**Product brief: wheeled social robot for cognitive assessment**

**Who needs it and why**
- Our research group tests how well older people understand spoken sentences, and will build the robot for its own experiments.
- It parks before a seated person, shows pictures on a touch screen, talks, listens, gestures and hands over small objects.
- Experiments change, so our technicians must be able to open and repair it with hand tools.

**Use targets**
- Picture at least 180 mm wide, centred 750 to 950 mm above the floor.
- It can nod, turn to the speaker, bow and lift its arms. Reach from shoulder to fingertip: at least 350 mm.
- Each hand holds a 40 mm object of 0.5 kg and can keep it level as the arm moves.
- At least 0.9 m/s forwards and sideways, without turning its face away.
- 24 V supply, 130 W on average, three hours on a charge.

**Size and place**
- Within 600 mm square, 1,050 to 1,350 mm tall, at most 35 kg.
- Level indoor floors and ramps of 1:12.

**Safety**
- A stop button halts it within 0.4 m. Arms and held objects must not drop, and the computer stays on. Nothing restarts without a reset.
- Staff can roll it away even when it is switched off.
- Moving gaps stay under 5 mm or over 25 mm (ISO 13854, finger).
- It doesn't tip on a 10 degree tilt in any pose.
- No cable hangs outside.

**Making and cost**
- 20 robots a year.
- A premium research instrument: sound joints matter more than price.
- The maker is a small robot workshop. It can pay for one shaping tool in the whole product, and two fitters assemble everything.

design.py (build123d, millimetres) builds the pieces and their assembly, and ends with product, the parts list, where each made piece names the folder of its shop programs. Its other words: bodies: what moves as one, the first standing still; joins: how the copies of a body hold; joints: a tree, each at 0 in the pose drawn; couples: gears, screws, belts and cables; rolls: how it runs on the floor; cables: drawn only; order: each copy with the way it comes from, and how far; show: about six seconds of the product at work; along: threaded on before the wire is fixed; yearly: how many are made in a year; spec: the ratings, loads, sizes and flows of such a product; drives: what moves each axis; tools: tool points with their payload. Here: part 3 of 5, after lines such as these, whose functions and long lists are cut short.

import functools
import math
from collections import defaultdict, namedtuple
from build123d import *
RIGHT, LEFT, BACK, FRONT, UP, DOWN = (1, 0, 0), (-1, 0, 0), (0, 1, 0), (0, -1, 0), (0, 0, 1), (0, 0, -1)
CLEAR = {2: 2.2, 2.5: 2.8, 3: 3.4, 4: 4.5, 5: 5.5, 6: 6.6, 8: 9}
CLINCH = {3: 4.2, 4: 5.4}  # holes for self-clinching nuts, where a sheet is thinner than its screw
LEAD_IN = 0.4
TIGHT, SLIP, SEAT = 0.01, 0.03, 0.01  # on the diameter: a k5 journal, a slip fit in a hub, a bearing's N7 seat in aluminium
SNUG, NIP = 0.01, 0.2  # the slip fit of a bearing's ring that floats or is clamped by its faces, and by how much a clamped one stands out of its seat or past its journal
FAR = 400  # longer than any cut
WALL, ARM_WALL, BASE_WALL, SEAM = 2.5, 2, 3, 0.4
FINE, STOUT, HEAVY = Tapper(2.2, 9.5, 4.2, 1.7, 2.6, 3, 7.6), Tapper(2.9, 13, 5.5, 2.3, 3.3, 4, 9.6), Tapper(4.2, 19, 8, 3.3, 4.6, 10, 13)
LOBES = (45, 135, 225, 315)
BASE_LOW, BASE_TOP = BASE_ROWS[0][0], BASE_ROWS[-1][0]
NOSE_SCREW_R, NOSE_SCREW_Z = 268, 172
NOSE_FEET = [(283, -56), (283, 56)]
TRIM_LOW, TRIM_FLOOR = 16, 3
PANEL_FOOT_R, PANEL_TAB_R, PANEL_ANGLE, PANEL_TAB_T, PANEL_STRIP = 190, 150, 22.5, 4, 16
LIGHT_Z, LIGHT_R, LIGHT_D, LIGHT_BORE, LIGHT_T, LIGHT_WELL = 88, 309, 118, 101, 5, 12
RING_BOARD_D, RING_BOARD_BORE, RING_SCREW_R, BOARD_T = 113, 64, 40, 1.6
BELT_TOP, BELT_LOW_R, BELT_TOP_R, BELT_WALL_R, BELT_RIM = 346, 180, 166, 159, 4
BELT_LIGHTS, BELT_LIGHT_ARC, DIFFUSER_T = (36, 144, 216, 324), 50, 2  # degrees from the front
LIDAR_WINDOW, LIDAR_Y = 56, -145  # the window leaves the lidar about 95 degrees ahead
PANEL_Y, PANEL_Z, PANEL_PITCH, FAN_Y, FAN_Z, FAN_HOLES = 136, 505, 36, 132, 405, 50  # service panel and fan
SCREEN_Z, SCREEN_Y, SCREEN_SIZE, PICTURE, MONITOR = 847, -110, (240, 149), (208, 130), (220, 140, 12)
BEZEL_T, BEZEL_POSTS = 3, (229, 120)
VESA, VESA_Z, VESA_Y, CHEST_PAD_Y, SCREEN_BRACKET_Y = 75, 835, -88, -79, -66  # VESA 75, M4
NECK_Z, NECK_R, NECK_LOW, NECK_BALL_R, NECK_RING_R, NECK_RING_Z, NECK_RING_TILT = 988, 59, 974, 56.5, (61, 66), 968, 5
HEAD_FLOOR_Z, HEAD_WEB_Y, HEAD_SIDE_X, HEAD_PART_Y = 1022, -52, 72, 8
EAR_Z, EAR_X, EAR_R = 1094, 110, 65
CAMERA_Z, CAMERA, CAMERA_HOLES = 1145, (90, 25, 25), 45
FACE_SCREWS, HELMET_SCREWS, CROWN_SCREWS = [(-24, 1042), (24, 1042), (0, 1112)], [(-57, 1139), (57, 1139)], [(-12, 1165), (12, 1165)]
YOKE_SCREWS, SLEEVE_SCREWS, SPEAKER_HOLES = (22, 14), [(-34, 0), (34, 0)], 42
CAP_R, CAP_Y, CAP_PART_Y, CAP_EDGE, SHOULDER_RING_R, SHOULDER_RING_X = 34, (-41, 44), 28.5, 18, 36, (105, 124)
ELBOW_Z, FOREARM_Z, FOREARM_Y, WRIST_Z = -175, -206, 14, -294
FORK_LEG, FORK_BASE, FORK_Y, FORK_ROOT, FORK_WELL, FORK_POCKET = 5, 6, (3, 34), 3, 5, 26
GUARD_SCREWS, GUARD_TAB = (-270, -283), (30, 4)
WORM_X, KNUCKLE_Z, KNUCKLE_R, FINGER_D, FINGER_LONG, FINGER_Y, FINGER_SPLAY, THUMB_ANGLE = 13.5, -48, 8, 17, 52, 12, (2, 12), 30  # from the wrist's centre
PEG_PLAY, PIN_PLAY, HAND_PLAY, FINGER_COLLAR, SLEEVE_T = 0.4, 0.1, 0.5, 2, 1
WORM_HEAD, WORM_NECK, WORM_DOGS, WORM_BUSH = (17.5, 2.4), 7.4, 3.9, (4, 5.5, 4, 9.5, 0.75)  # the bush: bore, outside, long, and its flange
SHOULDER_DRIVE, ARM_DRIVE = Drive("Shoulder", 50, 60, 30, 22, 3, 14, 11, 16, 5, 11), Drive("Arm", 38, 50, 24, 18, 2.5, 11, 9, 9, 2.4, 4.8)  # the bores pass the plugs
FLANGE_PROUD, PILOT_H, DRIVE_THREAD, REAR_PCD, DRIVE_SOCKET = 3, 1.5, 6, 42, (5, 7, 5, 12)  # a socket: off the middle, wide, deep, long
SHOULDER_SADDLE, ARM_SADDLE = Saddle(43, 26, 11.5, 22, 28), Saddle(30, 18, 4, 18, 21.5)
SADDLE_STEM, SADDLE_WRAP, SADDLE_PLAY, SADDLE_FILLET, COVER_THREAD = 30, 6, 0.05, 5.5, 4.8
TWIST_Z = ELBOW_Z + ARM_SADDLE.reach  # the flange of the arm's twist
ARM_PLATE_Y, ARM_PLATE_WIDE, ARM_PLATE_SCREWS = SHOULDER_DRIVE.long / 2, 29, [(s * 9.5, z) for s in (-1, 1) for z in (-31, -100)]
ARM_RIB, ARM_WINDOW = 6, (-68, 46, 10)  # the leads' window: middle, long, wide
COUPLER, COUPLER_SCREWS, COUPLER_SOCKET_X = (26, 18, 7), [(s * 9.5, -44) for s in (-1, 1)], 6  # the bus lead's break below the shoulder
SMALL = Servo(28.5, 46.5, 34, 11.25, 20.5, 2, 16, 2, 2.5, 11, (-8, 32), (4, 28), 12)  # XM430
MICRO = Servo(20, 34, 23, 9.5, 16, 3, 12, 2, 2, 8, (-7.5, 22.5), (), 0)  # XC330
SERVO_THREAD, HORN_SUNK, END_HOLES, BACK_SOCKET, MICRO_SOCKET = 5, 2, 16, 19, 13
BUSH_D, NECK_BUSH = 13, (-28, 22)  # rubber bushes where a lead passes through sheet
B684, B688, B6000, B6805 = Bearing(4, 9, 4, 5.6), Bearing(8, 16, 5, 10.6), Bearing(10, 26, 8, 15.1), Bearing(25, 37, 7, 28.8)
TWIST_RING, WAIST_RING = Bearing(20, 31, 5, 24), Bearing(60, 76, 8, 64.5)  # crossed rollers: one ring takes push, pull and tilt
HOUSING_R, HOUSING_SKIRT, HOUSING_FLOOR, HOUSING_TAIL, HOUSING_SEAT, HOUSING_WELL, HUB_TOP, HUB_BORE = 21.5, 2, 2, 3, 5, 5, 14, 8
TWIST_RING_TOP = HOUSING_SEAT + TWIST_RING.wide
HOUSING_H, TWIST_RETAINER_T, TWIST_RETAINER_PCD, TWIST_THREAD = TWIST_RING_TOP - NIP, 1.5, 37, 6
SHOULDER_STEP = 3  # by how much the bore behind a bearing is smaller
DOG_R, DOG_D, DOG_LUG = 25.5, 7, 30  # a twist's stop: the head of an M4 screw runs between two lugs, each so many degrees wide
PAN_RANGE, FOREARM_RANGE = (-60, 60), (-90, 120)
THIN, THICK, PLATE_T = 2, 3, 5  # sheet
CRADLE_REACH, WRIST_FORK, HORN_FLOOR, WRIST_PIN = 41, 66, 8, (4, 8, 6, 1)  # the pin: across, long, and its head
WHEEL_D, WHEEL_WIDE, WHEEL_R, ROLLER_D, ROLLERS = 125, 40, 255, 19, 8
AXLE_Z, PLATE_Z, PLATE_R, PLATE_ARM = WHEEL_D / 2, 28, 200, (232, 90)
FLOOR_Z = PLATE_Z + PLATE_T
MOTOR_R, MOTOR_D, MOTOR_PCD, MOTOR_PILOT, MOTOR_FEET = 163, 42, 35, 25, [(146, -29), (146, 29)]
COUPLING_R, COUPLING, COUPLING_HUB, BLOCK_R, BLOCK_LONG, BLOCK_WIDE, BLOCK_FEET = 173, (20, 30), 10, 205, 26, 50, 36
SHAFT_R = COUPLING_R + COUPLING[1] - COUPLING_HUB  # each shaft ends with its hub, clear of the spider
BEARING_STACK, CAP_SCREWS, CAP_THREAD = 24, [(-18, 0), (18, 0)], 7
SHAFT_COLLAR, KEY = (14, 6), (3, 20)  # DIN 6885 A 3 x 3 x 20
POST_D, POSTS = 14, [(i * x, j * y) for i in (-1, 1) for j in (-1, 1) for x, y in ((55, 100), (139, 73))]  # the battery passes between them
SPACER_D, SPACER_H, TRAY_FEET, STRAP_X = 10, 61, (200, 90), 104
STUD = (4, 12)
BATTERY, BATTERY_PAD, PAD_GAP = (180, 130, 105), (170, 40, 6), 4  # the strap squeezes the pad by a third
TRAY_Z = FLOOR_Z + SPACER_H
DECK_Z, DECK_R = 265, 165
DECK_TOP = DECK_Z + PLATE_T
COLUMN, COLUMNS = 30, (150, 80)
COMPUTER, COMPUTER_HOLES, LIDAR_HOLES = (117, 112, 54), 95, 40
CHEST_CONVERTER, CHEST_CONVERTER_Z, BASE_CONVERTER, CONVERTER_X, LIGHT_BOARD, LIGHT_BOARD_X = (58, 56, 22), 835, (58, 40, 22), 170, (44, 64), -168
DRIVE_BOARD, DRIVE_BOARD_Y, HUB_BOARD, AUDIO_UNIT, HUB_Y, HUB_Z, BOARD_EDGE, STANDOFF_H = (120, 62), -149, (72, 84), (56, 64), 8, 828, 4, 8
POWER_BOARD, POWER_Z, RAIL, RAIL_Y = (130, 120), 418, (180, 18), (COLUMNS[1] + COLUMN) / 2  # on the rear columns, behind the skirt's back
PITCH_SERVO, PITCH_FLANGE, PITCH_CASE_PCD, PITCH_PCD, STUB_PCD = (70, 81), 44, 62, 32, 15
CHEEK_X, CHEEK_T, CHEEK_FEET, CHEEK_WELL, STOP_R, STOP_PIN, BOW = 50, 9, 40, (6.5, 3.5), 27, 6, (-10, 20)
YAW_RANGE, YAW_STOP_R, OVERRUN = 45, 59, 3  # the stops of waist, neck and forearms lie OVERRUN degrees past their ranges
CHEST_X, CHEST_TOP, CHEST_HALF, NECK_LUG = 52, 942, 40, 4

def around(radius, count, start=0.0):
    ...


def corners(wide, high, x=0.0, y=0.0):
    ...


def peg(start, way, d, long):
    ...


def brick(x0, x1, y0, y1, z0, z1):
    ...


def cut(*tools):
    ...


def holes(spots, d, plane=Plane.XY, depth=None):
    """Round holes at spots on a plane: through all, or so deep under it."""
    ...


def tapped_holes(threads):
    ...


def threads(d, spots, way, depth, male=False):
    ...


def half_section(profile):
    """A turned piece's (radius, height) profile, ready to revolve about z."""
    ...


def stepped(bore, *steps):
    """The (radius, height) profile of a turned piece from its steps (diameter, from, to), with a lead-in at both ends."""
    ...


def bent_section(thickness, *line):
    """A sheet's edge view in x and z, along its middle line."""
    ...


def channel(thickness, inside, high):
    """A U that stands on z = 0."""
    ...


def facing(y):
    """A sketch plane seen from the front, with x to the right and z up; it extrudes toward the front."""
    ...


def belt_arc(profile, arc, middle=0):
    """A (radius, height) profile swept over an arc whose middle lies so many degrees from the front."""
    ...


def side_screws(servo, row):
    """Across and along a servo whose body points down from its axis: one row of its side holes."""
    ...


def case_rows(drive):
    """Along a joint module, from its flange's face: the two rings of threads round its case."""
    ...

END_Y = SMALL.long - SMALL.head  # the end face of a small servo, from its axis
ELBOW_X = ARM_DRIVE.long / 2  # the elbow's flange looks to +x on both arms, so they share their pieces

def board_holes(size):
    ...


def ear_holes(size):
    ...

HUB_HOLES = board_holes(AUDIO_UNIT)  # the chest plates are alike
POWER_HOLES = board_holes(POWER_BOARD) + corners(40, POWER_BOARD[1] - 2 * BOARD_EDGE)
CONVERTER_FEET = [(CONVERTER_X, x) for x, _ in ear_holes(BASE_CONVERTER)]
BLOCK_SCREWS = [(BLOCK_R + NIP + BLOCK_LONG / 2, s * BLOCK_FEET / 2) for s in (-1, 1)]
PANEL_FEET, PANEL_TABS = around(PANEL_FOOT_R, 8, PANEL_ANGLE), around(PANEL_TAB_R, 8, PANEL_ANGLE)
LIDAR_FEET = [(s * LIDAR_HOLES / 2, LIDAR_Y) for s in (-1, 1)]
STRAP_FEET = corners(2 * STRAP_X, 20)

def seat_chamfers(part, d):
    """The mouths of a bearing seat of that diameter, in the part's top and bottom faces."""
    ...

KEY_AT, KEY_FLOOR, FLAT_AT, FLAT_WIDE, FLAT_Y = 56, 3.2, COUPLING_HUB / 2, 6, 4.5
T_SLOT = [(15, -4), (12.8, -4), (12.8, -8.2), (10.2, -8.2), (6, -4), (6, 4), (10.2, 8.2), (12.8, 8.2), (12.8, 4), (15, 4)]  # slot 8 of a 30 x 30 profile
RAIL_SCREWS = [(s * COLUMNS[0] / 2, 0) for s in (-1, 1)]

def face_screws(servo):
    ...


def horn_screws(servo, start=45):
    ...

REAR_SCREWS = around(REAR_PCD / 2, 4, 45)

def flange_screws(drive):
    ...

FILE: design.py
ARM_RIB_Z = (-CAP_R - 4, TWIST_Z + (ARM_DRIVE.long + ARM_SADDLE.wide) / 2)
SADDLE_FEET = [(x, TWIST_Z + ARM_DRIVE.long / 2 + y) for x, y in flange_screws(ARM_DRIVE)]

def make_upper_arm_plate():
    """It ties the roll module's flange to the twist module's saddle, which a step of its rib squares; y is up the arm."""
    (top, low), (middle, long, wide) = ARM_RIB_Z, ARM_WINDOW
    with BuildPart() as plate:
        with BuildSketch() as outline:
            Rectangle(ARM_PLATE_WIDE, ARM_SADDLE.wide + 2 - low, align=(Align.CENTER, Align.MAX))
            fillet(outline.vertices().group_by(Axis.Y)[0], 3)
            Circle(ARM_PLATE_WIDE / 2)
        extrude(amount=-PLATE_T)
        add(brick(-ARM_PLATE_WIDE / 2, ARM_PLATE_WIDE / 2, low, top, 0, ARM_RIB))
        with BuildSketch():
            with Locations((0, middle)):
                SlotOverall(long, wide, rotation=90)
        extrude(amount=FAR, both=True, mode=Mode.SUBTRACT)
        holes([(0, 0)], SHOULDER_DRIVE.pilot)
        holes(flange_screws(SHOULDER_DRIVE), CLEAR[3])
        holes(SADDLE_FEET + ARM_PLATE_SCREWS + COUPLER_SCREWS, 2.5)
    return plate.part


TWIST_RETAINER_SCREWS = around(TWIST_RETAINER_PCD / 2, 4)
CASE_POCKET, CASE_CORNER, SKIRT_END = SMALL.wide + SADDLE_PLAY, 2.5, 12


def housing_outline():
    with BuildSketch() as outline:
        Circle(HOUSING_R)
        RectangleRounded(SMALL.wide, END_Y, 3, align=(Align.CENTER, Align.MIN))
        fillet(outline.vertices().filter_by(lambda v: abs(math.hypot(v.X, v.Y) - HOUSING_R) < 1e-3 and v.Y > 1), 8)
    return outline.sketch


def make_twist_housing():
    """In the servo's coordinates: its skirt fits round the case, and its ring takes every load but the torque off the servo's shaft."""
    top = Plane.XY.offset(HOUSING_H)
    with BuildPart() as part:
        add(peg((0, 0, -HOUSING_SKIRT), UP, 2 * HOUSING_R, HOUSING_SKIRT + HOUSING_H))
        extrude(housing_outline(), HOUSING_TAIL, UP)
        with BuildSketch():
            with Locations((0, -SMALL.head - SADDLE_PLAY / 2)):
                RectangleRounded(CASE_POCKET, FAR, CASE_CORNER, align=(Align.CENTER, Align.MIN))
            with Locations((0, SKIRT_END)):
                Rectangle(FAR, FAR, align=(Align.CENTER, Align.MIN))
        extrude(amount=-HOUSING_SKIRT, mode=Mode.SUBTRACT)
        holes([(0, 0)], SMALL.horn + 1)
        holes([(0, 0)], TWIST_RING.outside - SHOULDER_STEP, top, HOUSING_H - HOUSING_FLOOR)
        holes([(0, 0)], TWIST_RING.outside + SNUG, top, HOUSING_H - HOUSING_SEAT)
        chamfer(seat_chamfers(part.part, TWIST_RING.outside), LEAD_IN)
        holes(face_screws(SMALL)[:2], HOUSING_WELL, top, HOUSING_H - HOUSING_FLOOR)
        holes(face_screws(SMALL), CLEAR[2.5])
        holes(TWIST_RETAINER_SCREWS, 2.5, top, TWIST_THREAD)
    return part.part


def twist_retainer(*swing):
    """It bears on the outer ring, not on the housing. swing: the angles between which a dog runs; a lug stands past each."""
    past = OVERRUN + math.degrees(math.asin(DOG_D / 2 / DOG_R))
    with BuildPart() as ring:
        with BuildSketch() as outline:
            if swing:
                for end, s in zip(sorted(swing), (-1, 1)):
                    Polygon((0, 0), *(around(FAR, 1, a)[0] for a in sorted((end + s * past, end + s * (past + DOG_LUG)))), align=None)
                Circle(DOG_R + DOG_D / 2, mode=Mode.INTERSECT)
            Circle(HOUSING_R)
            Circle((TWIST_RING.outside - SHOULDER_STEP) / 2, mode=Mode.SUBTRACT)
            if swing:
                fillet([v for v in outline.vertices() if math.hypot(v.X, v.Y) > HOUSING_R - 1], 0.5)
        extrude(amount=TWIST_RETAINER_T)
        holes(TWIST_RETAINER_SCREWS, CLEAR[2.5])
    return ring.part


def make_twist_retainer():
    return twist_retainer()


def make_neck_stop_ring():
    """Its lugs keep a hand from winding up the head's leads when the servo is limp."""
    return twist_retainer(*PAN_RANGE)


def make_forearm_stop_ring():
    """The same for the hand's lead; it hangs upside down, with the dog toward -x. Turned over, it fits the right arm."""
    return twist_retainer(*(180 - end for end in FOREARM_RANGE))


# The horn screws clamp the inner ring between the spacer and the hub's shoulder
TWIST_HUB_PROFILE = stepped(HUB_BORE, (TWIST_RING.bore - SNUG, HOUSING_SEAT + NIP, TWIST_RING_TOP), (TWIST_RING.inner - 1, TWIST_RING_TOP, HUB_TOP))
HORN_SPACER_PROFILE = stepped(HUB_BORE, (SMALL.horn, SMALL.horn_h, HOUSING_SEAT - 1.4), (TWIST_RING.inner - 1, HOUSING_SEAT - 1.4, HOUSING_SEAT))


def make_twist_hub():
    with BuildPart() as hub:
        revolve(half_section(TWIST_HUB_PROFILE), Axis.Z)
        holes(horn_screws(SMALL), CLEAR[2])
    return hub.part


def make_horn_spacer():
    with BuildPart() as spacer:
        revolve(half_section(HORN_SPACER_PROFILE), Axis.Z)
        holes(horn_screws(SMALL), CLEAR[2])
    return spacer.part


def make_head_yoke():
    """A U whose legs take the tilt servo's horn and idler."""
    reach, radius = HEAD_FLOOR_Z - NECK_Z, 12
    with BuildPart() as yoke:
        extrude(channel(THIN, SMALL.deep + 2 * SMALL.horn_h, reach + radius + 1), radius + 1, both=True)
        with BuildSketch(Plane.YZ):
            Rectangle(2 * radius, reach, align=(Align.CENTER, Align.MIN))
            with Locations((0, reach)):
                Circle(radius)
        extrude(amount=40, both=True, mode=Mode.INTERSECT)
        holes([(y, reach + z) for y, z in horn_screws(SMALL)], CLEAR[2], Plane.YZ)
        holes([(0, reach)], 8.5, Plane.YZ)
        holes(corners(*YOKE_SCREWS), CLINCH[3])
    return yoke.part


def make_servo_cradle():
    """It stands on the neck's twist hub and holds the tilt servo by its sides; a tab carries the dog."""
    with BuildPart() as cradle:
        extrude(channel(THIN, SMALL.wide, CRADLE_REACH + 1), 11, both=True)
        with BuildSketch(Plane.YZ) as outline:
            Rectangle(22, CRADLE_REACH, align=(Align.CENTER, Align.MIN))
            fillet(outline.vertices().group_by(Axis.Y)[-1], 3)
            with Locations((0, CRADLE_REACH - sum(SMALL.side_y) / 2)):
                SlotOverall(18, 6, rotation=90, mode=Mode.SUBTRACT)
        extrude(amount=30, both=True, mode=Mode.INTERSECT)
        with BuildSketch():
            SlotCenterPoint((0, -DOG_R / 2), (0, -DOG_R), 2 * DOG_D)
        extrude(amount=THIN)
        holes([(0, -DOG_R)], CLINCH[4])
        holes([(y, CRADLE_REACH + z) for row in (0, 1) for y, z in side_screws(SMALL, row)], CLEAR[2.5], Plane.YZ)
        holes(horn_screws(SMALL), CLEAR[2])
    return cradle.part


FORK_REACH, FORK_HALF, FORK_FILLET = ELBOW_Z - FOREARM_Z, 15, 5.5
FORK_FLANGE_SCREWS, FORK_SERVO_SCREWS = [(y, FORK_REACH + z) for y, z in flange_screws(ARM_DRIVE)], [(x, FOREARM_Y + y) for x, y in face_screws(SMALL)]


def fork_plan():
    (front, back), end, out = FORK_Y, FOREARM_Y + END_Y + 1, ELBOW_X + FORK_LEG
    with BuildSketch() as plan:
        Polygon((-FORK_HALF, front), (out, front), (out, back), (FORK_HALF, back), (FORK_HALF, end), (-FORK_HALF, end), align=None)
        fillet(plan.vertices().filter_by(lambda v: v.X == FORK_HALF and v.Y == back), FORK_FILLET)
        fillet(plan.vertices().filter_by(lambda v: v.X == -FORK_HALF or v.Y == end), 2)
    return plan.sketch


def fork_leg():
    (front, back), knee, radius = FORK_Y, FORK_BASE + FORK_ROOT, ARM_DRIVE.flange / 2 + 1
    (ahead, low), (behind, high) = (around(radius, 1, a)[0] for a in (220, 48))
    with BuildSketch(Plane.YZ.offset(ELBOW_X + FORK_LEG)) as leg:
        Polygon((front, 0), (back, 0), (back, knee), (behind, FORK_REACH + high), (ahead, FORK_REACH + low), (front, knee), align=None)
        fillet(leg.vertices().filter_by(lambda v: v.Y == knee), FORK_FILLET)
        with Locations((0, FORK_REACH)):
            Circle(radius)
    return leg.sketch


def make_forearm_fork():
    """The forearm's servo hangs under its base; its leg leans forward to the elbow's flange. It bears 120 N sideways at the hand; at 85 N the robot rolls against its brakes."""
    out, top = ELBOW_X + FORK_LEG, Plane.XY.offset(FORK_BASE)
    with BuildPart() as fork:
        with BuildSketch(Plane.XZ) as section:
            Polygon((FORK_HALF, 0), (out, 0), (out, FAR), (ELBOW_X, FAR), (ELBOW_X, FORK_BASE), (FORK_HALF, FORK_BASE), align=None)
            fillet(section.vertices().filter_by(lambda v: v.X == ELBOW_X and v.Y == FORK_BASE), FORK_ROOT)
        extrude(amount=FAR, both=True)
        extrude(fork_leg(), out, LEFT, mode=Mode.INTERSECT)
        extrude(fork_plan(), FORK_BASE, UP)
        holes([(0, 0)], FORK_POCKET, top, FORK_BASE - THICK)  # room for the elbow's ball
        holes(FORK_SERVO_SCREWS, FORK_WELL, top, FORK_BASE - THICK)
        holes(FORK_SERVO_SCREWS, CLEAR[2.5])
        holes([(0, FOREARM_Y + BACK_SOCKET)], BUSH_D)
        holes(FORK_FLANGE_SCREWS, FORK_WELL, Plane.YZ.offset(out), FORK_LEG - THICK)
        holes(FORK_FLANGE_SCREWS, CLEAR[2.5], Plane.YZ)
        holes([(0, FORK_REACH)], ARM_DRIVE.pilot, Plane.YZ)
    return fork.part


WRIST_TOP, WRIST_PIN_HOLE = FOREARM_Z - SMALL.deep - HUB_TOP, WRIST_PIN[0] + 0.02


def make_wrist_fork():
    """Drawn upside down. Either side takes the servo, or the pin, the guard and the dog, so that it fits both arms."""
    reach = WRIST_TOP - WRIST_Z
    with BuildPart() as fork:
        extrude(channel(THIN, WRIST_FORK, reach + 13), 15, both=True)
        with BuildSketch(Plane.YZ) as outline:
            Rectangle(30, reach + 11.5, align=(Align.CENTER, Align.MIN))
            fillet(outline.vertices().group_by(Axis.Y)[-1], 3)
        extrude(amount=40, both=True, mode=Mode.INTERSECT)
        holes([(x, reach - y) for x, y in face_screws(SMALL)], CLEAR[2.5], Plane.YZ)
        holes([(0, WRIST_TOP - z) for z in GUARD_SCREWS], 2, Plane.YZ)
        holes([(0, reach)], WRIST_PIN_HOLE, Plane.YZ)
        holes(around(DOG_R, 2), CLINCH[4])
        holes(horn_screws(SMALL), CLEAR[2])
    return fork.part


def make_head_frame():
    """The web lies on z = 0 with y up from the head's floor; two sides carry the speakers, and a foot stands on the yoke."""
    up = lambda spots: [(x, z - HEAD_FLOOR_Z) for x, z in spots]
    ear, edge, foot = EAR_Z - HEAD_FLOOR_Z, HEAD_SIDE_X - 2 * THIN, 42
    with BuildPart() as frame:
        with BuildSketch():
            right = [(foot, 2 * THIN), (foot, 16), (edge - 4, ear - 26), (edge - 4, 122), (20, 148)]
            Polygon(*right, *((-x, y) for x, y in right[::-1]), align=None)
        extrude(amount=THIN)
        extrude(Pos(0, ear, 0) * channel(THIN, 2 * (HEAD_SIDE_X - THIN), HEAD_PART_Y - HEAD_WEB_Y + 28), 17, both=True)
        extrude(Rot(0, 0, 90) * bent_section(THIN, (6, THIN / 2), (THIN / 2, THIN / 2), (THIN / 2, 14 - HEAD_WEB_Y)), foot, both=True)
        holes(up(FACE_SCREWS + HELMET_SCREWS + CROWN_SCREWS), FINE.clear)
        holes(up([(s * CAMERA_HOLES / 2, CAMERA_Z) for s in (-1, 1)]), CLEAR[3])
        holes(up([(0, CAMERA_Z)]), 16)
        holes([(-32, ear - 8), (32, ear - 8)], 34)
        holes([(ear, HEAD_PART_Y - HEAD_WEB_Y + s * SPEAKER_HOLES / 2) for s in (-1, 1)], 2, Plane.YZ)
        holes([(x, y - HEAD_WEB_Y) for x, y in corners(*YOKE_SCREWS)], CLEAR[3], facing(0))
        holes([(x, y - HEAD_WEB_Y) for x, y in SLEEVE_SCREWS], FINE.clear, facing(0))
    return frame.part


# ======================================================================== circuit boards, bare
POWER_PLUGS = {"battery": (-50, -44), "charge": (-38, -45), "computer": (-27, -43), "lights": (-15, -42), "gauge": (3, -47), "release": (9, -37), "wheels": (20, -42), "waist": (34, -42), "chest": (50, -44),
               "fan": (-34, 53), "stop": (-8, 53), "reset": (7, 53), "switch": (34, 53), "usb": (61, 33)}
DRIVE_PLUGS = {"supply": (52, -8), "usb": (-46, -19), "dimmer": (40, -25), "release": (53, 15), 1: (12, 24), 2: (-12, 24), 3: (-36, 24), 4: (36, 24)}  # the numbers are the wheels'
LIGHT_PLUGS = {"supply": (0, 25), "dimmer": (0, -27), "belt": (16, -16), 1: (-16, 6), 2: (-16, -4), 3: (-16, -14), 4: (16, -6)}
HUB_PLUGS = {"supply": (8, -35), "usb": (-10, -31), "shoulders": (-17.5, 36), "left": (0, 36), "right": (17.5, 36), "converter": (8, 5), "pitch": (-31, 10), "left hand": (32, 18), "right hand": (32, 6), "neck": (32, -6), "yaw": (32, -18)}
RING_PLUG = (0, -41)


def circuit_board(size, spots=None):
    with BuildPart() as board:
        with BuildSketch():
            RectangleRounded(*size, 3)
        extrude(amount=BOARD_T)
        holes(spots or board_holes(size), 3.2)
    return board.part


def make_power_board():
    return circuit_board(POWER_BOARD, POWER_HOLES)


def make_drive_board():
    return circuit_board(DRIVE_BOARD)


def make_hub_board():
    return circuit_board(HUB_BOARD, HUB_HOLES)


def make_light_board():
    return circuit_board(LIGHT_BOARD)


def make_ring_board():
    with BuildPart() as board:
        with BuildSketch():
            Circle(RING_BOARD_D / 2)
            Circle(RING_BOARD_BORE / 2, mode=Mode.SUBTRACT)
        extrude(amount=BOARD_T)
        holes(around(RING_SCREW_R, 3, 90), 2.7)
    return board.part


# ======================================================================== bought units
def servo_threads(servo):
    middle, end = -servo.deep / 2, servo.long - servo.head
    rows = [middle + s * servo.side_gap / 2 for s in (-1, 1)]
    found = [t for z, way in ((0, DOWN), (-servo.deep, UP)) for t in threads(servo.case_m, [(x, y, z) for x, y in face_screws(servo)], way, SERVO_THREAD)]
    found += [t for s in (-1, 1) for t in threads(servo.case_m, [(s * servo.wide / 2, y, z) for y in servo.side_y for z in rows], (-s, 0, 0), SERVO_THREAD)]
    return found + (threads(servo.case_m, [(s * END_HOLES / 2, end, z) for s in (-1, 1) for z in rows], FRONT, SERVO_THREAD) if servo is SMALL else [])


def horn_threads(servo, idler):
    spots, deep = around(servo.pcd / 2, 4 if idler else 8, 45), servo.horn_h + HORN_SUNK
    return threads(servo.horn_m, [(x, y, servo.horn_h) for x, y in spots], DOWN, deep) + threads(servo.horn_m, [(x, y, -servo.deep - servo.horn_h) for x, y in spots if idler], UP, deep)


def servo_case(servo):
    """The face lies on z = 0 and the body points to +y."""
    with BuildPart() as case:
        with BuildSketch():
            with Locations((0, servo.long / 2 - servo.head)):
                RectangleRounded(servo.wide, servo.long, 1.5 if servo is MICRO else 3)
        extrude(amount=-servo.deep)
        cut(peg((0, 0, 0), DOWN, servo.horn + 0.4, HORN_SUNK + 0.1), peg((0, 0, -servo.deep), UP, servo.horn + 0.4, HORN_SUNK + 0.1), peg((0, 0, 0), DOWN, 6.06, servo.deep))
        tapped_holes(servo_threads(servo))
        middle = -servo.deep / 2
        y = MICRO_SOCKET if servo is MICRO else sum(servo.side_y) / 2
        cut(*(brick(*sorted((s * (servo.wide / 2 - 4), s * FAR)), y - 6, y + 6, middle - 2.5, middle + 2.5) for s in (-1, 1)))
        if servo is SMALL:
            cut(brick(-6, 6, BACK_SOCKET - 2.5, BACK_SOCKET + 2.5, -FAR, 4 - servo.deep))
    return case.part


def servo_horn(servo, idler):
    with BuildPart() as horn:
        add([peg((0, 0, -HORN_SUNK), UP, servo.horn, servo.horn_h + HORN_SUNK), peg((0, 0, 0), DOWN, 6, servo.deep - 1)])
        if idler:
            add(peg((0, 0, HORN_SUNK - servo.deep), DOWN, servo.horn, servo.horn_h + HORN_SUNK))
        tapped_holes(horn_threads(servo, idler))
    return horn.part


def drive_threads(drive):
    found = [t for x, y in around(1, 4) for t in threads(drive.screw, [(x * drive.d / 2, y * drive.d / 2, z) for z in case_rows(drive)], (-x, -y, 0), DRIVE_THREAD)]
    return found + (threads(3, [(x, y, -drive.long) for x, y in REAR_SCREWS], UP, DRIVE_THREAD) if drive is SHOULDER_DRIVE else [])


def flange_threads(drive):
    return threads(drive.screw, [(x, y, 0) for x, y in flange_screws(drive)], DOWN, DRIVE_THREAD)


def drive_case(drive):
    """The flange's face lies on z = 0; the two keyed sockets of the chain are at the rear edge, toward -y."""
    off, wide, deep, long = DRIVE_SOCKET
    with BuildPart() as case:
        revolve(half_section(stepped(drive.bore + 2.06, (drive.d, -drive.long, -FLANGE_PROUD))), Axis.Z)
        holes([(0, 0)], drive.flange + 0.06, depth=DRIVE_THREAD + 2.1)
        tapped_holes(drive_threads(drive))
        cut(*(brick(s * off - wide / 2, s * off + wide / 2, -FAR, deep + 1 - drive.d / 2, -FAR, long - drive.long) for s in (-1, 1)))
    return case.part


def drive_flange(drive):
    with BuildPart() as flange:
        revolve(half_section(stepped(drive.bore, (drive.bore + 2, -drive.long, -DRIVE_THREAD - 2), (drive.flange, -DRIVE_THREAD - 2, 0), (drive.pilot - SLIP, 0, PILOT_H))), Axis.Z)
        tapped_holes(flange_threads(drive))
    return flange.part


def tube(outside, bore, long):
    with BuildPart() as part:
        add(peg((0, 0, 0), UP, outside, long))
        holes([(0, 0)], bore)
    return part.part


def inner_ring(bearing):
    return tube(bearing.inner, bearing.bore, bearing.wide)


def outer_ring(bearing):
    with BuildPart() as ring:
        add(tube(bearing.outside, bearing.inner + 0.06, bearing.wide))
        chamfer(seat_chamfers(ring.part, bearing.outside), 0.3)
    return ring.part


@functools.cache
def screw(head, high, d, long, socket):
    with BuildPart() as part:
        add([peg((0, 0, 0), UP, head, high), peg((0, 0, 0), DOWN, d, long)])
        chamfer(part.edges().sort_by(Axis.Z)[-1], high * (0.1 if high >= d else 0.6))
        with BuildSketch(Plane.XY.offset(high)):
            RegularPolygon(socket / 2, 6, major_radius=False)
        extrude(amount=-0.55 * high, mode=Mode.SUBTRACT)
    return part.part


def cap_screw(d, long):  # ISO 4762
    head, socket = {2: (3.8, 1.5), 2.5: (4.5, 2), 3: (5.5, 2.5), 4: (7, 3), 5: (8.5, 4), 8: (13, 6)}[d]
    return screw(head, d, d, long, socket)


def button_screw(d, long):  # ISO 7380
    head, high, socket = {2.5: (4.7, 1.4, 1.5), 3: (5.7, 1.65, 2), 4: (7.6, 2.2, 2.5)}[d]
    return screw(head, high, d, long, socket)


def tapping_screw(kind, long=None):
    with BuildPart() as part:
        high, long = 0.83 * kind.d, long or kind.long
        revolve(half_section([(0, -long), (0.1 * kind.d, -long), (kind.d / 2, 0.8 * kind.d - long), (kind.d / 2, 0), (kind.head / 2, 0), (kind.head / 2, 0.58 * high), (kind.head / 3, high), (0, high)]), Axis.Z)
        with BuildSketch(Plane.XY.offset(high)):
            for angle in (0, 90):
                Rectangle(kind.head / 2, kind.d / 4, rotation=angle)
        extrude(amount=-high / 2, mode=Mode.SUBTRACT)
    return part.part


def dowel(d, long):
    with BuildPart() as pin:
        revolve(half_section(stepped(0, (d, 0, long))), Axis.Z)
    return pin.part


def make_clevis_pin():  # ISO 2341 A
    d, long, head, high = WRIST_PIN
    with BuildPart() as pin:
        revolve(half_section(stepped(0, (d - SLIP, -long, 0), (head, 0, high))), Axis.Z)
    return pin.part


SLOT_LIP = COLUMN / 2 - T_SLOT[1][0]
SLOT_NUT_THREADS = threads(5, [(0, 0, SLOT_LIP - 0.5)], DOWN, SLOT_LIP + 4.5)


def make_slot_nut():
    """For slot 8; it bears on the slot's lips at z = 0."""
    right = [(5.2, -5), (7.9, -2.4), (7.9, 0), (3.9, 0), (3.9, SLOT_LIP - 0.5)]
    with BuildPart() as nut:
        extrude(half_section([*right, *((-x, z) for x, z in right[::-1])]), 8, both=True)
        tapped_holes(SLOT_NUT_THREADS)
    return nut.part


MOTOR_THREADS = threads(4, [(x, y, 0) for x, y in around(MOTOR_PCD / 2, 4, 45)], DOWN, 8)
COUPLING_SCREWS = ((COUPLING_HUB / 2, 3.5), (SHAFT_R + FLAT_AT - COUPLING_R, FLAT_Y))  # along the coupling, and the flat that each bears on
COUPLING_THREADS = [t for z, flat in COUPLING_SCREWS for t in threads(4, [(0, COUPLING[0] / 2, z)], FRONT, COUPLING[0] / 2 - flat + 0.5)]


def make_gearmotor():
    with BuildPart() as motor:
        revolve(half_section([(4.03, 2), (MOTOR_PILOT / 2, 2), (MOTOR_PILOT / 2, 0), (MOTOR_D / 2, 0), (MOTOR_D / 2, -45), (19.5, -45), (19.5, -108), (18, -108), (18, -139), (0, -139), (0, -12), (4.03, -12)]), Axis.Z)
        tapped_holes(MOTOR_THREADS)
        cut(brick(13, FAR, -5, 5, -124, -110))  # eight-pole socket for the motor, its brake and its encoder
    return motor.part


def make_gearmotor_shaft():
    with BuildPart() as shaft:
        add(peg((0, 0, -11.9), UP, 8, 31.9))
        cut(brick(-5, 5, 3.5, 5, 5, 21))
    return shaft.part


def make_coupling():
    # Its two hubs and their spider are drawn as one
    with BuildPart() as coupling:
        add(tube(COUPLING[0], 7, COUPLING[1]))
        cut(peg((0, 0, 0), UP, 8.02, COUPLING_HUB + 0.5), peg((0, 0, COUPLING[1]), DOWN, B6000.bore + 0.03, COUPLING_HUB + 0.5))
        tapped_holes(COUPLING_THREADS)
    return coupling.part


def make_key():
    with BuildPart() as key:
        with BuildSketch(facing(KEY_FLOOR)):
            SlotOverall(KEY[1] - 0.1, KEY[0], rotation=90)
        extrude(amount=-KEY[0])
    return key.part


def make_omni_wheel():
    """Two staggered rows of barrel rollers on star frames; the hub is bored 10 with a keyway."""
    # The rollers turn freely on their pins, and are drawn as one with the frames
    row, half = (WHEEL_D - ROLLER_D) / 2, 14
    with BuildPart() as roller:
        with BuildSketch():
            with BuildLine():
                end = math.sqrt(WHEEL_D**2 / 4 - half**2) - row
                ThreePointArc((-half, end), (0, ROLLER_D / 2), (half, end))
                Polyline((half, end), (half, 2), (half + 6, 2), (half + 6, 0), (-half - 6, 0), (-half - 6, 2), (-half, 2), (-half, end))
            make_face()
        revolve(axis=Axis.X)
    with BuildPart() as wheel:
        add(peg((0, 0, 0), UP, 30, WHEEL_WIDE))
        for z, start in ((WHEEL_WIDE / 4, 0), (3 * WHEEL_WIDE / 4, 180 / ROLLERS)):
            with BuildSketch(Plane.XY.offset(z)):
                Circle(WHEEL_D / 2 - 2)
                with PolarLocations(row + 4.5, ROLLERS, start):
                    Rectangle(ROLLER_D + 11, 2 * half + 2, mode=Mode.SUBTRACT)
            extrude(amount=3, both=True)
            add([Rot(0, 0, start + 360 * k / ROLLERS) * Pos(0, row, z) * roller.part for k in range(ROLLERS)])
        holes([(0, 0)], B6000.bore)
        cut(brick(-KEY[0] / 2 - 0.01, KEY[0] / 2 + 0.01, 0, KEY_FLOOR + KEY[0] + 0.2, -1, FAR))
    return wheel.part


def boxed(size, radius, tapped=(), sockets=()):
    """A bought unit in a rounded case that stands on z = 0."""
    with BuildPart() as unit:
        with BuildSketch():
            RectangleRounded(size[0], size[1], radius)
        extrude(amount=size[2])
        if tapped or sockets:
            tapped_holes(tapped) if tapped else None
            cut(*sockets) if sockets else None
    return unit.part


def make_battery():
    return boxed(BATTERY, 4, sockets=[brick(x - half, x + half, BATTERY[1] / 2 - 6, FAR, 66, 74) for x, half in ((30, 8), (12, 4))])  # for its current and its gauge


def converter(size):
    """A potted, finned converter with two ears."""
    with BuildPart() as unit:
        add(boxed(size, 2))
        with BuildSketch():
            RectangleRounded(size[0] + 24, 16, 4)
        extrude(amount=THIN)
        with BuildSketch(Plane.XY.offset(size[2])):
            with GridLocations(8, 0, int(size[0] / 8) - 1, 1):
                Rectangle(4, FAR)
        extrude(amount=-5, mode=Mode.SUBTRACT)
        holes(ear_holes(size), CLEAR[4])
    return unit.part


COMPUTER_THREADS = threads(3, [(x, y, 0) for x, y in corners(COMPUTER_HOLES, COMPUTER_HOLES)], UP, 6)
COMPUTER_PORTS = (-45, -27, -9, 9, 27, 45)
LIDAR_THREADS = threads(3, [(x, 0, 0) for x, _ in LIDAR_FEET], UP, 6)
CAMERA_THREADS = threads(3, [(s * CAMERA_HOLES / 2, 0, 0) for s in (-1, 1)], UP, 5)
MONITOR_THREADS = threads(4, [(x, VESA_Y, z) for x, z in corners(VESA, VESA, 0, VESA_Z - SCREEN_Z)], FRONT, 6.5)
PITCH_CASE_THREADS = threads(3, [(x, y, 0) for x, y in around(PITCH_CASE_PCD / 2, 6)], DOWN, 8)
PITCH_OUT = CHEST_X - CHEEK_X + CHEEK_T
PITCH_FLANGE_THREADS = threads(4, [(x, y, PITCH_OUT) for x, y in around(PITCH_PCD / 2, 6)], DOWN, 9)
STANDOFF_THREADS = threads(3, [(0, 0, STANDOFF_H)], DOWN, 6) + threads(3, [(0, 0, 0)], DOWN, PLATE_T - 1, True)


def make_computer():
    return boxed(COMPUTER, 10, COMPUTER_THREADS, [brick(x - 6, x + 6, *sorted((s * (COMPUTER[1] / 2 - 6), s * FAR)), 27, 33) for x in COMPUTER_PORTS for s in (-1, 1) if s > 0 or abs(x) < 10])


def make_lidar():
    with BuildPart() as lidar:
        add(boxed((50, 50, 36), 4, LIDAR_THREADS, [brick(-5, 5, 21, FAR, 14, 18)]))
        revolve(half_section([(0, 35), (23, 35), (23, 40), (21, 68), (19, 70), (0, 70)]), Axis.Z)
    return lidar.part


def make_depth_camera():
    with BuildPart() as camera:
        with BuildSketch():
            SlotOverall(CAMERA[0], CAMERA[1])
        extrude(amount=CAMERA[2])
        fillet(camera.edges().group_by(Axis.Z)[-1], 1.5)
        for x, d in ((-32, 8), (-17, 7), (4, 10), (33, 7)):  # colour camera, imager, projector, imager
            holes([(x, 0)], d, Plane.XY.offset(CAMERA[2]), 0.6)
        tapped_holes(CAMERA_THREADS)
        cut(brick(-4.5, 4.5, -2, 2, -1, 5))
    return camera.part


def make_touch_screen():
    with BuildPart() as screen:
        with BuildSketch(facing(SCREEN_Y + BEZEL_T)):
            RectangleRounded(MONITOR[0], MONITOR[1], 2)
        extrude(amount=-MONITOR[2])
        add(brick(-55, 55, SCREEN_Y + 10, VESA_Y, -58, 36))
        tapped_holes(MONITOR_THREADS)
        cut(brick(-12, 12, VESA_Y - 5, 0, VESA_Z - SCREEN_Z - 3, VESA_Z - SCREEN_Z + 3))
    return screen.part


def make_speaker():
    with BuildPart() as speaker:
        add(boxed((52, 30, 17), 3))
        revolve(half_section([(0, 14), (5, 13), (13, 17), (0, 17)]), Axis.Z, mode=Mode.SUBTRACT)
        holes([(s * SPEAKER_HOLES / 2, 0) for s in (-1, 1)], CLEAR[2])
    return speaker.part


def make_audio_unit():
    with BuildPart() as unit:
        add([boxed((*AUDIO_UNIT, THIN), 3), boxed((AUDIO_UNIT[0] - 4, AUDIO_UNIT[1] - 18, 18), 3)])
        holes(HUB_HOLES, CLEAR[3])
        cut(brick(-22, 22, 20, FAR, 8, 14), brick(-6, 6, -FAR, -20, 8, 14))  # sockets for the microphone and the speakers, and for USB
    return unit.part


def make_fan():
    # Rotor and frame are drawn as one
    with BuildPart() as fan:
        add(boxed((60, 60, 6), 4))
        add(peg((0, 0, 0), UP, 59, 15))
        holes([(0, 0)], 56)
        add(peg((0, 0, 0), UP, 26, 14))
        add([Rot(0, 0, 360 * k / 7) * Pos(20, 0, 7) * Rot(35, 0, 0) * brick(-8.5, 8.2, -7, 7, -0.5, 0.5) for k in range(7)])
        holes(corners(FAN_HOLES, FAN_HOLES), CLEAR[3])
    return fan.part


def make_finger_sleeve():
    """Rubber, at a friction of 0.9. In the fingers' V a 40 mm thing of 0.5 kg asks 0.5 N m of fingers and thumb together, half of the grip's rating; the worm then holds it without current."""
    with BuildPart() as sleeve:
        for inset, mode in ((0, Mode.ADD), (SLEEVE_T, Mode.SUBTRACT)):
            radius, tip = FINGER_D / 2 - inset, inset - FINGER_LONG
            with BuildSketch(Plane.XZ) as section:
                Polygon((0, tip), (radius, tip), (radius, -FINGER_COLLAR), (0, -FINGER_COLLAR), align=None)
                fillet(section.vertices().group_by(Axis.Y)[0].sort_by(Axis.X)[-1], radius - 0.5)
            revolve(axis=Axis.Z, mode=mode)
    return sleeve.part


def make_worm_bush():
    bore, outside, long, flange, thick = WORM_BUSH
    with BuildPart() as bush:
        revolve(half_section([(bore / 2, thick - long), (outside / 2, thick - long), (outside / 2, 0), (flange / 2, 0), (flange / 2, thick), (bore / 2, thick)]), Axis.Z)
    return bush.part


def make_pitch_servo():
    with BuildPart() as case:
        add(peg((0, 0, 0), DOWN, *PITCH_SERVO))
        holes([(0, 0)], PITCH_FLANGE + 0.06, depth=10.1)
        tapped_holes(PITCH_CASE_THREADS)
        cut(brick(PITCH_SERVO[0] / 2 - 5, FAR, -8, 8, -72, -60))
    return case.part


def make_pitch_flange():
    with BuildPart() as flange:
        add(peg((0, 0, -10), UP, PITCH_FLANGE, PITCH_OUT + 10))
        holes([(0, 0)], 12)
        tapped_holes(PITCH_FLANGE_THREADS)
    return flange.part


def make_standoff():
    with BuildPart() as standoff:
        with BuildSketch():
            RegularPolygon(2.75, 6, major_radius=False)
        extrude(amount=STANDOFF_H)
        add(peg((0, 0, 0), DOWN, 3, PLATE_T - 1))
        tapped_holes(STANDOFF_THREADS[:1])
    return standoff.part


def panel_part(d, head):
    """A switch or socket with a threaded barrel; the panel's face is z = 0. head: the profile outside."""
    # A button is drawn as one with its body
    with BuildPart() as part:
        revolve(half_section([(0, -32), (d / 2 - 1, -32), (d / 2 - 1, -14), (d / 2, -14), (d / 2, 0), *head]), Axis.Z)
    return part.part


def make_stop_button():
    return panel_part(22, [(14, 0), (14, 5), (9, 6), (9, 12), (16, 12), (16, 17), (12, 21), (0, 22)])


def push_button():
    return panel_part(16, [(9.5, 0), (9, 2), (6, 2), (6, 3), (0, 3)])


def make_charge_socket():
    return panel_part(16, [(9.5, 0), (9.5, 2), (8, 2), (8, 7), (6, 7), (6, -3), (0, -3)])


def panel_nut(d):
    with BuildPart() as nut:
        with BuildSketch():
            RegularPolygon(d / 2 + 2, 6, major_radius=False)
            Circle(d / 2, mode=Mode.SUBTRACT)
        extrude(amount=3)
    return nut.part

def make_led_strip():
    with BuildPart() as strip:
        add(belt_arc([(BELT_WALL_R, 320), (BELT_WALL_R + 1.6, 320), (BELT_WALL_R + 1.6, 330), (BELT_WALL_R, 330)], BELT_LIGHT_ARC - 6))
    return strip.part


def make_bus_coupler():
    """Two sockets on a small board; they look toward -y, away from its screws."""
    wide, long, high = COUPLER
    with BuildPart() as coupler:
        with BuildSketch():
            with Locations((0, BOARD_EDGE - long / 2)):
                RectangleRounded(wide, long, 2)
        extrude(amount=BOARD_T)
        add(brick(1 - wide / 2, wide / 2 - 1, BOARD_EDGE - long, -BOARD_EDGE - 2, BOARD_T, high))
        cut(*(brick(s * COUPLER_SOCKET_X - 5, s * COUPLER_SOCKET_X + 5, -FAR, BOARD_EDGE - long + 6, BOARD_T + 0.7, high - 0.7) for s in (-1, 1)))
        holes([(x, 0) for x, _ in COUPLER_SCREWS], CLEAR[2.5])
    return coupler.part


def cable_bush(hole, long, wall=1.5):
    bore, shank, flange = hole / 2 - wall, hole / 2 + 0.2, hole / 2 + 1
    with BuildPart() as bush:
        revolve(half_section([(bore, -long), (shank, -long), (shank, 0), (flange, 0), (flange, 1), (bore, 1)]), Axis.Z)
    return bush.part


def clinch_nut(d):
    outside, high = {3: (6.3, 1.5), 4: (7.9, 2)}[d]
    with BuildPart() as nut:
        revolve(half_section([(d / 2, -0.9), (CLINCH[d] / 2, -0.9), (CLINCH[d] / 2, 0), (outside / 2, 0), (outside / 2, high), (d / 2, high)]), Axis.Z)
    return nut.part


def make_stud():
    with BuildPart() as stud:
        add(peg((0, 0, 0), UP, *STUD))
        chamfer(stud.edges().sort_by(Axis.Z)[-1], LEAD_IN)
    return stud.part


def set_screw(d, long):  # ISO 4026
    with BuildPart() as part:
        revolve(half_section(stepped(0, (d, -long, 0))), Axis.Z)
        with BuildSketch():
            RegularPolygon(d / 4, 6, major_radius=False)
        extrude(amount=-2, mode=Mode.SUBTRACT)
    return part.part


# ======================================================================== where each copy sits, and how it comes in
places, bodies, joins, order, joints, drives, couples, tools = defaultdict(list), defaultdict(list), [], [], [], [], [], []


class Bench:
    """A place to build on: a frame, the link that carries what is put there, and the steps so far. With hand = -1 all is mirrored, for the right arm."""

    def __init__(self, link, frame=Location(), hand=1, steps=order, name=None):
        self.link, self.frame, self.hand, self.steps, self.name = link, frame, hand, steps, name

    def at(self, place=Location(), link=None):
        return Bench(link or self.link, self.frame * Location(place), self.hand, self.steps, self.name)

    def aside(self, name, link=None):
        return Bench(link or self.link, self.frame, self.hand, [], name)

    def point(self, spot):
        p = (self.frame * Pos(*spot)).position
        return [round(v, 4) for v in (self.hand * p.X, p.Y, p.Z)]

    def way(self, way):
        v = Plane(self.frame).from_local_coords(tuple(way)) - self.frame.position
        return [round(c, 6) for c in (self.hand * v.X, v.Y, v.Z)]

    def copy(self, name, place=Location(), link=None):
        plane, h = Plane(self.frame * Location(place)), self.hand
        places[name].append(Plane((h * plane.origin.X, plane.origin.Y, plane.origin.Z), (plane.x_dir.X, h * plane.x_dir.Y, h * plane.x_dir.Z), (h * plane.z_dir.X, plane.z_dir.Y, plane.z_dir.Z)).location)
        bodies[link or self.link].append(f"{name}-{len(places[name])}")
        return f"{name}-{len(places[name])}"

    def step(self, copies, way, travel=None, last=None):
        """last: a short move across the way, from the place outward, with which they are seated."""
        moves = {"path": [self.way(last), self.way(Vector(way) * FAR)]} if last else {"from": self.way(way), "travel": travel or FAR}
        self.steps.append({"put": copies, **moves})
        return copies

    def put(self, name, way, place=Location(), link=None, join=None, travel=None):
        copy, = self.step([self.copy(name, place, link)], way, travel)
        if join:
            joins.append([copy, *join])
        return copy

    def bring(self, group, way, travel=None, last=None):
        order.append({"group": group.name, "steps": group.steps})
        self.step(["@" + group.name], way, travel, last)

    def screws(self, name, spots, way, travel=None):
        """spots: where the heads bear; way: where the heads look."""
        return self.step([self.copy(name, Plane(spot, z_dir=way)) for spot in spots], way, travel or 40)

    def nuts(self, d, spots, way, sheet):
        """Clinch nuts in a sheet's far face; way: where their bodies look."""
        joins.extend([nut, sheet, "press"] for nut in self.screws(f"Clinch nut M{d}", spots, way, 10))

    def bearing(self, name, place, way, seat=None, outer=None, inner=None, join="press"):
        """Both rings in one step, joined to their seat unless a retainer clamps them; gives the inner ring."""
        rings = self.step([self.copy(f"{name} outer ring", place, outer), self.copy(f"{name} inner ring", place, inner)], way, 60)
        if seat:
            joins.append([rings[0], seat, join])
        return rings[1]

    def hinge(self, name, on, at, axis, limits=None):
        axis = [self.hand * v for v in self.way(axis)]
        joints.append({"name": name, "type": "hinge", "on": on, "moves": name, "at": self.point(at), "axis": axis, **({"range": list(limits)} if limits else {})})

    def servo(self, servo, joint, speed, idler=False, way=UP, ratio=1, link=None):
        """A servo with its horn, which belongs to the joint's link. Its rating is its maker's, a fifth of stall; its peak is what its current limit gives, 1.1 A or 0.22 A."""
        size, rated, peak = {SMALL: ("Small", 0.82, 1.9), MICRO: ("Micro", 0.18, 0.25)}[servo]
        pair = self.step([self.copy(f"{size} servo"), self.copy(f"{size} servo horn" + " with idler" * idler, link=link or joint)], way)
        drives.append({"joint": joint, "by": pair, "rated": round(rated * ratio, 2), "peak": round(peak * ratio, 2), "speed": speed})

    def module(self, drive, joint, speed, turn=0):
        """A joint module, whose flange belongs to the joint's link."""
        pair = self.step([self.copy(f"{drive.name} drive"), self.copy(f"{drive.name} drive flange", Rot(0, 0, turn), joint)], UP)
        drives.append({"joint": joint, "by": pair, "rated": drive.rated, "peak": drive.peak, "speed": speed, "brake": True})


def level(spots, z):
    return [(x, y, z) for x, y in spots]


def upright(spots, y):
    return [(x, y, z) for x, z in spots]


def sideways(spots, x):
    return [(x, y, z) for y, z in spots]


FLIP = Rot(0, 180, 0)
ALONG_X = Plane((0, 0, 0), BACK, RIGHT)  # z along +x, y up
HANGING_X = Plane((0, 0, 0), FRONT, RIGHT)  # z along +x, y down


def at(plane, x=0.0, y=0.0, z=0.0):
    return Pos(x, y, z) * plane.location


def wheel_module(base, number, angle):
    name = f"wheel {number}"
    lobe = base.at(Rot(0, 0, angle))
    axle = lobe.at(at(ALONG_X, z=AXLE_Z))
    motor = axle.aside(f"motor {number}")
    floor = motor.at(at(ALONG_X, z=AXLE_Z).inverse())
    bracket = floor.put("Motor bracket", UP, Pos(MOTOR_R + THICK, 0, FLOOR_Z))
    floor.nuts(4, level(MOTOR_FEET, FLOOR_Z + THICK), UP, bracket)
    pair = motor.step([motor.copy("Gearmotor", Pos(0, 0, MOTOR_R)), motor.copy("Gearmotor shaft", Pos(0, 0, MOTOR_R), name)], DOWN)
    motor.screws("Cap screw M4x10", level(around(MOTOR_PCD / 2, 4, 45), MOTOR_R + THICK), UP)
    lobe.bring(motor, UP)
    lobe.screws("Cap screw M4x10", level(MOTOR_FEET, PLATE_Z), DOWN)
    hub = axle.aside(f"axle {number}", name)
    shaft = hub.put("Wheel shaft", UP, Pos(0, 0, SHAFT_R))  # each bearing is pressed on by its inner ring, while the outer one is free
    rings = [hub.bearing("Bearing 6000", Pos(0, 0, BLOCK_R + BEARING_STACK - B6000.wide), DOWN, outer="base")]
    hub.put("Bearing sleeve", DOWN, Pos(0, 0, BLOCK_R + B6000.wide))
    hub.put("Bearing spacer", DOWN, Pos(0, 0, BLOCK_R + B6000.wide), "base")
    rings.append(hub.bearing("Bearing 6000", Pos(0, 0, BLOCK_R), DOWN, outer="base"))
    joins.extend([ring, shaft, "press"] for ring in rings)
    hub.put("Wheel block", UP, Pos(0, 0, BLOCK_R + NIP), "base")
    hub.put("Bearing cap", DOWN, Pos(0, 0, BLOCK_R - THIN), "base")
    hub.at(link="base").screws("Button screw M3x8", level(CAP_SCREWS, BLOCK_R - THIN), DOWN)
    hub.put("Shaft spacer", DOWN, Pos(0, 0, COUPLING_R + COUPLING[1]))
    hub.put("Coupling", DOWN, Pos(0, 0, COUPLING_R))
    set_screws = [(0, flat + 5, COUPLING_R + z) for z, flat in COUPLING_SCREWS]
    hub.screws("Set screw M4x5", set_screws[1:], BACK)
    hub.put("Key", BACK, Pos(0, 0, SHAFT_R + KEY_AT))
    hub.put("Omni wheel", UP, Pos(0, 0, WHEEL_R - WHEEL_WIDE / 2))
    hub.put("Wheel washer", UP, Pos(0, 0, WHEEL_R + WHEEL_WIDE / 2))
    hub.screws("Cap screw M4x10", [(0, 0, WHEEL_R + WHEEL_WIDE / 2 + 1)], UP)
    lobe.bring(hub, RIGHT)
    lobe.screws("Cap screw M5x16", level(BLOCK_SCREWS, PLATE_Z), DOWN)
    axle.at(link=name).screws("Set screw M4x5", set_screws[:1], BACK)
    axle.hinge(name, "base", (0, 0, WHEEL_R), UP)
    drives.append({"joint": name, "by": pair, "rated": 3, "peak": 4.3, "speed": 660, "brake": True})


def board_on_standoffs(bench, name, spots):
    bench.screws("Standoff M3x8", level(spots, 0), UP)
    bench.put(name, UP, Pos(0, 0, STANDOFF_H))
    bench.screws("Button screw M3x6", level(spots, STANDOFF_H + BOARD_T), UP)


POWER_PLACE = Plane((0, RAIL_Y + PLATE_T, POWER_Z), LEFT, BACK).location


def build_chassis(base):
    base.put("Base plate", UP, Pos(0, 0, PLATE_Z))
    for number, angle in enumerate(LOBES, 1):
        wheel_module(base, number, angle)
    board_on_standoffs(base.at(Pos(0, DRIVE_BOARD_Y, FLOOR_Z)), "Drive board", board_holes(DRIVE_BOARD))
    board_on_standoffs(base.at(Pos(LIGHT_BOARD_X, 0, FLOOR_Z)), "Light board", board_holes(LIGHT_BOARD))
    base.put("Converter 19 V", UP, Pos(CONVERTER_X, 0, FLOOR_Z) * Rot(0, 0, 90))
    base.screws("Cap screw M4x6", level(CONVERTER_FEET, FLOOR_Z + THIN), UP)
    tray = base.aside("tray")
    sheet = tray.put("Battery tray", UP, Pos(0, 0, TRAY_Z) * Rot(0, 0, 90))
    tray.nuts(4, level(STRAP_FEET, TRAY_Z), DOWN, sheet)
    joins.extend([stud, sheet, "press"] for stud in tray.step([tray.copy("Stud M4x12", Pos(x, y, TRAY_Z + THICK) * FLIP) for x, y in corners(*TRAY_FEET)], UP, 20))
    tray.step([tray.copy("Spacer", Pos(x, y, FLOOR_Z)) for x, y in corners(*TRAY_FEET)], DOWN, 40)
    base.bring(tray, UP)
    base.screws("Cap screw M4x12", level(corners(*TRAY_FEET), PLATE_Z), DOWN)
    battery = base.put("Battery", UP, Pos(0, 0, TRAY_Z + THICK))
    base.put("Battery pad", UP, Pos(0, 0, TRAY_Z + THICK + BATTERY[2]), join=(battery, "glue"))
    base.put("Battery strap", UP, Pos(0, 0, TRAY_Z + THICK))
    base.screws("Cap screw M4x8", level(STRAP_FEET, TRAY_Z + THICK + THIN), UP)
    base.step([base.copy("Deck post", Pos(x, y, FLOOR_Z)) for x, y in POSTS], UP)
    base.screws("Cap screw M5x16", level(POSTS, PLATE_Z), DOWN)
    deck = base.aside("deck")
    deck.put("Deck", UP, Pos(0, 0, DECK_Z))
    deck.put("Computer", UP, Pos(0, 0, DECK_TOP))
    deck.put("Lidar", UP, Pos(0, LIDAR_Y, DECK_TOP))
    deck.screws("Cap screw M3x10", level(corners(COMPUTER_HOLES, COMPUTER_HOLES) + LIDAR_FEET, DECK_Z), DOWN)
    deck.step([deck.copy("Column", Pos(x, y, DECK_TOP)) for x, y in corners(*COLUMNS)], UP)
    deck.screws("Cap screw M8x25", level(corners(*COLUMNS), DECK_Z), DOWN)
    for s in (-1, 1):
        rail = deck.at(POWER_PLACE * Pos(0, s * (POWER_BOARD[1] / 2 - BOARD_EDGE), -PLATE_T))
        rail.step([rail.copy("Slot nut M5", Pos(x, y, -SLOT_LIP)) for x, y in RAIL_SCREWS], BACK)
        rail.put("Board rail", UP)
        rail.screws("Cap screw M5x12", level(RAIL_SCREWS, PLATE_T), UP)
    board_on_standoffs(deck.at(POWER_PLACE), "Power board", POWER_HOLES)
    base.bring(deck, UP)
    base.screws("Cap screw M5x16", level(POSTS, DECK_TOP), UP)


def cover_base(base):
    for number, angle in enumerate(LOBES, 1):
        valley = base.at(Rot(0, 0, angle - 45))
        panel = valley.aside(f"panel {number}")
        shell = panel.put("Base panel", RIGHT)
        for name, turn in (("Panel foot", 0), ("Panel tab", 0), ("Nose tongue", 45)):
            panel.put(name, LEFT, Rot(0, 0, turn), join=(shell, "glue"))
        valley.bring(panel, RIGHT)
    for number, angle in enumerate(LOBES, 1):
        lobe = base.at(Rot(0, 0, angle))
        nose = lobe.aside(f"nose {number}")
        shell = nose.put("Lobe nose", RIGHT)
        well = nose.at(at(ALONG_X, LIGHT_R - LIGHT_WELL, 0, LIGHT_Z))
        well.put("Ring board", UP)
        well.put("Light ring", UP, Pos(0, 0, LIGHT_WELL - LIGHT_T), join=(shell, "glue"))
        well.put("Wheel cap", UP, Pos(0, 0, BOARD_T))
        well.screws("Tapping screw 2.2x9.5", level(around(RING_SCREW_R, 3, 90), -WALL), DOWN)
        lobe.bring(nose, RIGHT)
        lobe.screws("Tapping screw 2.9x13", [(NOSE_SCREW_R, 0, NOSE_SCREW_Z + STOUT.floor)], UP)
        lobe.put("Base trim", DOWN)
        lobe.screws("Tapping screw 2.9x13", level(NOSE_FEET, BASE_LOW - TRIM_FLOOR), DOWN)
    base.screws("Tapping screw 4.2x19", level(PANEL_FEET, BASE_LOW - TRIM_FLOOR), DOWN)
    belt = base.aside("belt")
    frame = belt.put("Belt frame", UP)
    for angle in BELT_LIGHTS:
        belt.at(Rot(0, 0, angle)).put("LED strip", FRONT, join=(frame, "glue"))
        belt.at(Rot(0, 0, angle)).put("Belt diffuser", FRONT, join=(frame, "glue"))
    base.bring(belt, UP)
    base.screws("Cap screw M4x12", level(PANEL_TABS, DECK_TOP + PANEL_TAB_T + 3), UP)
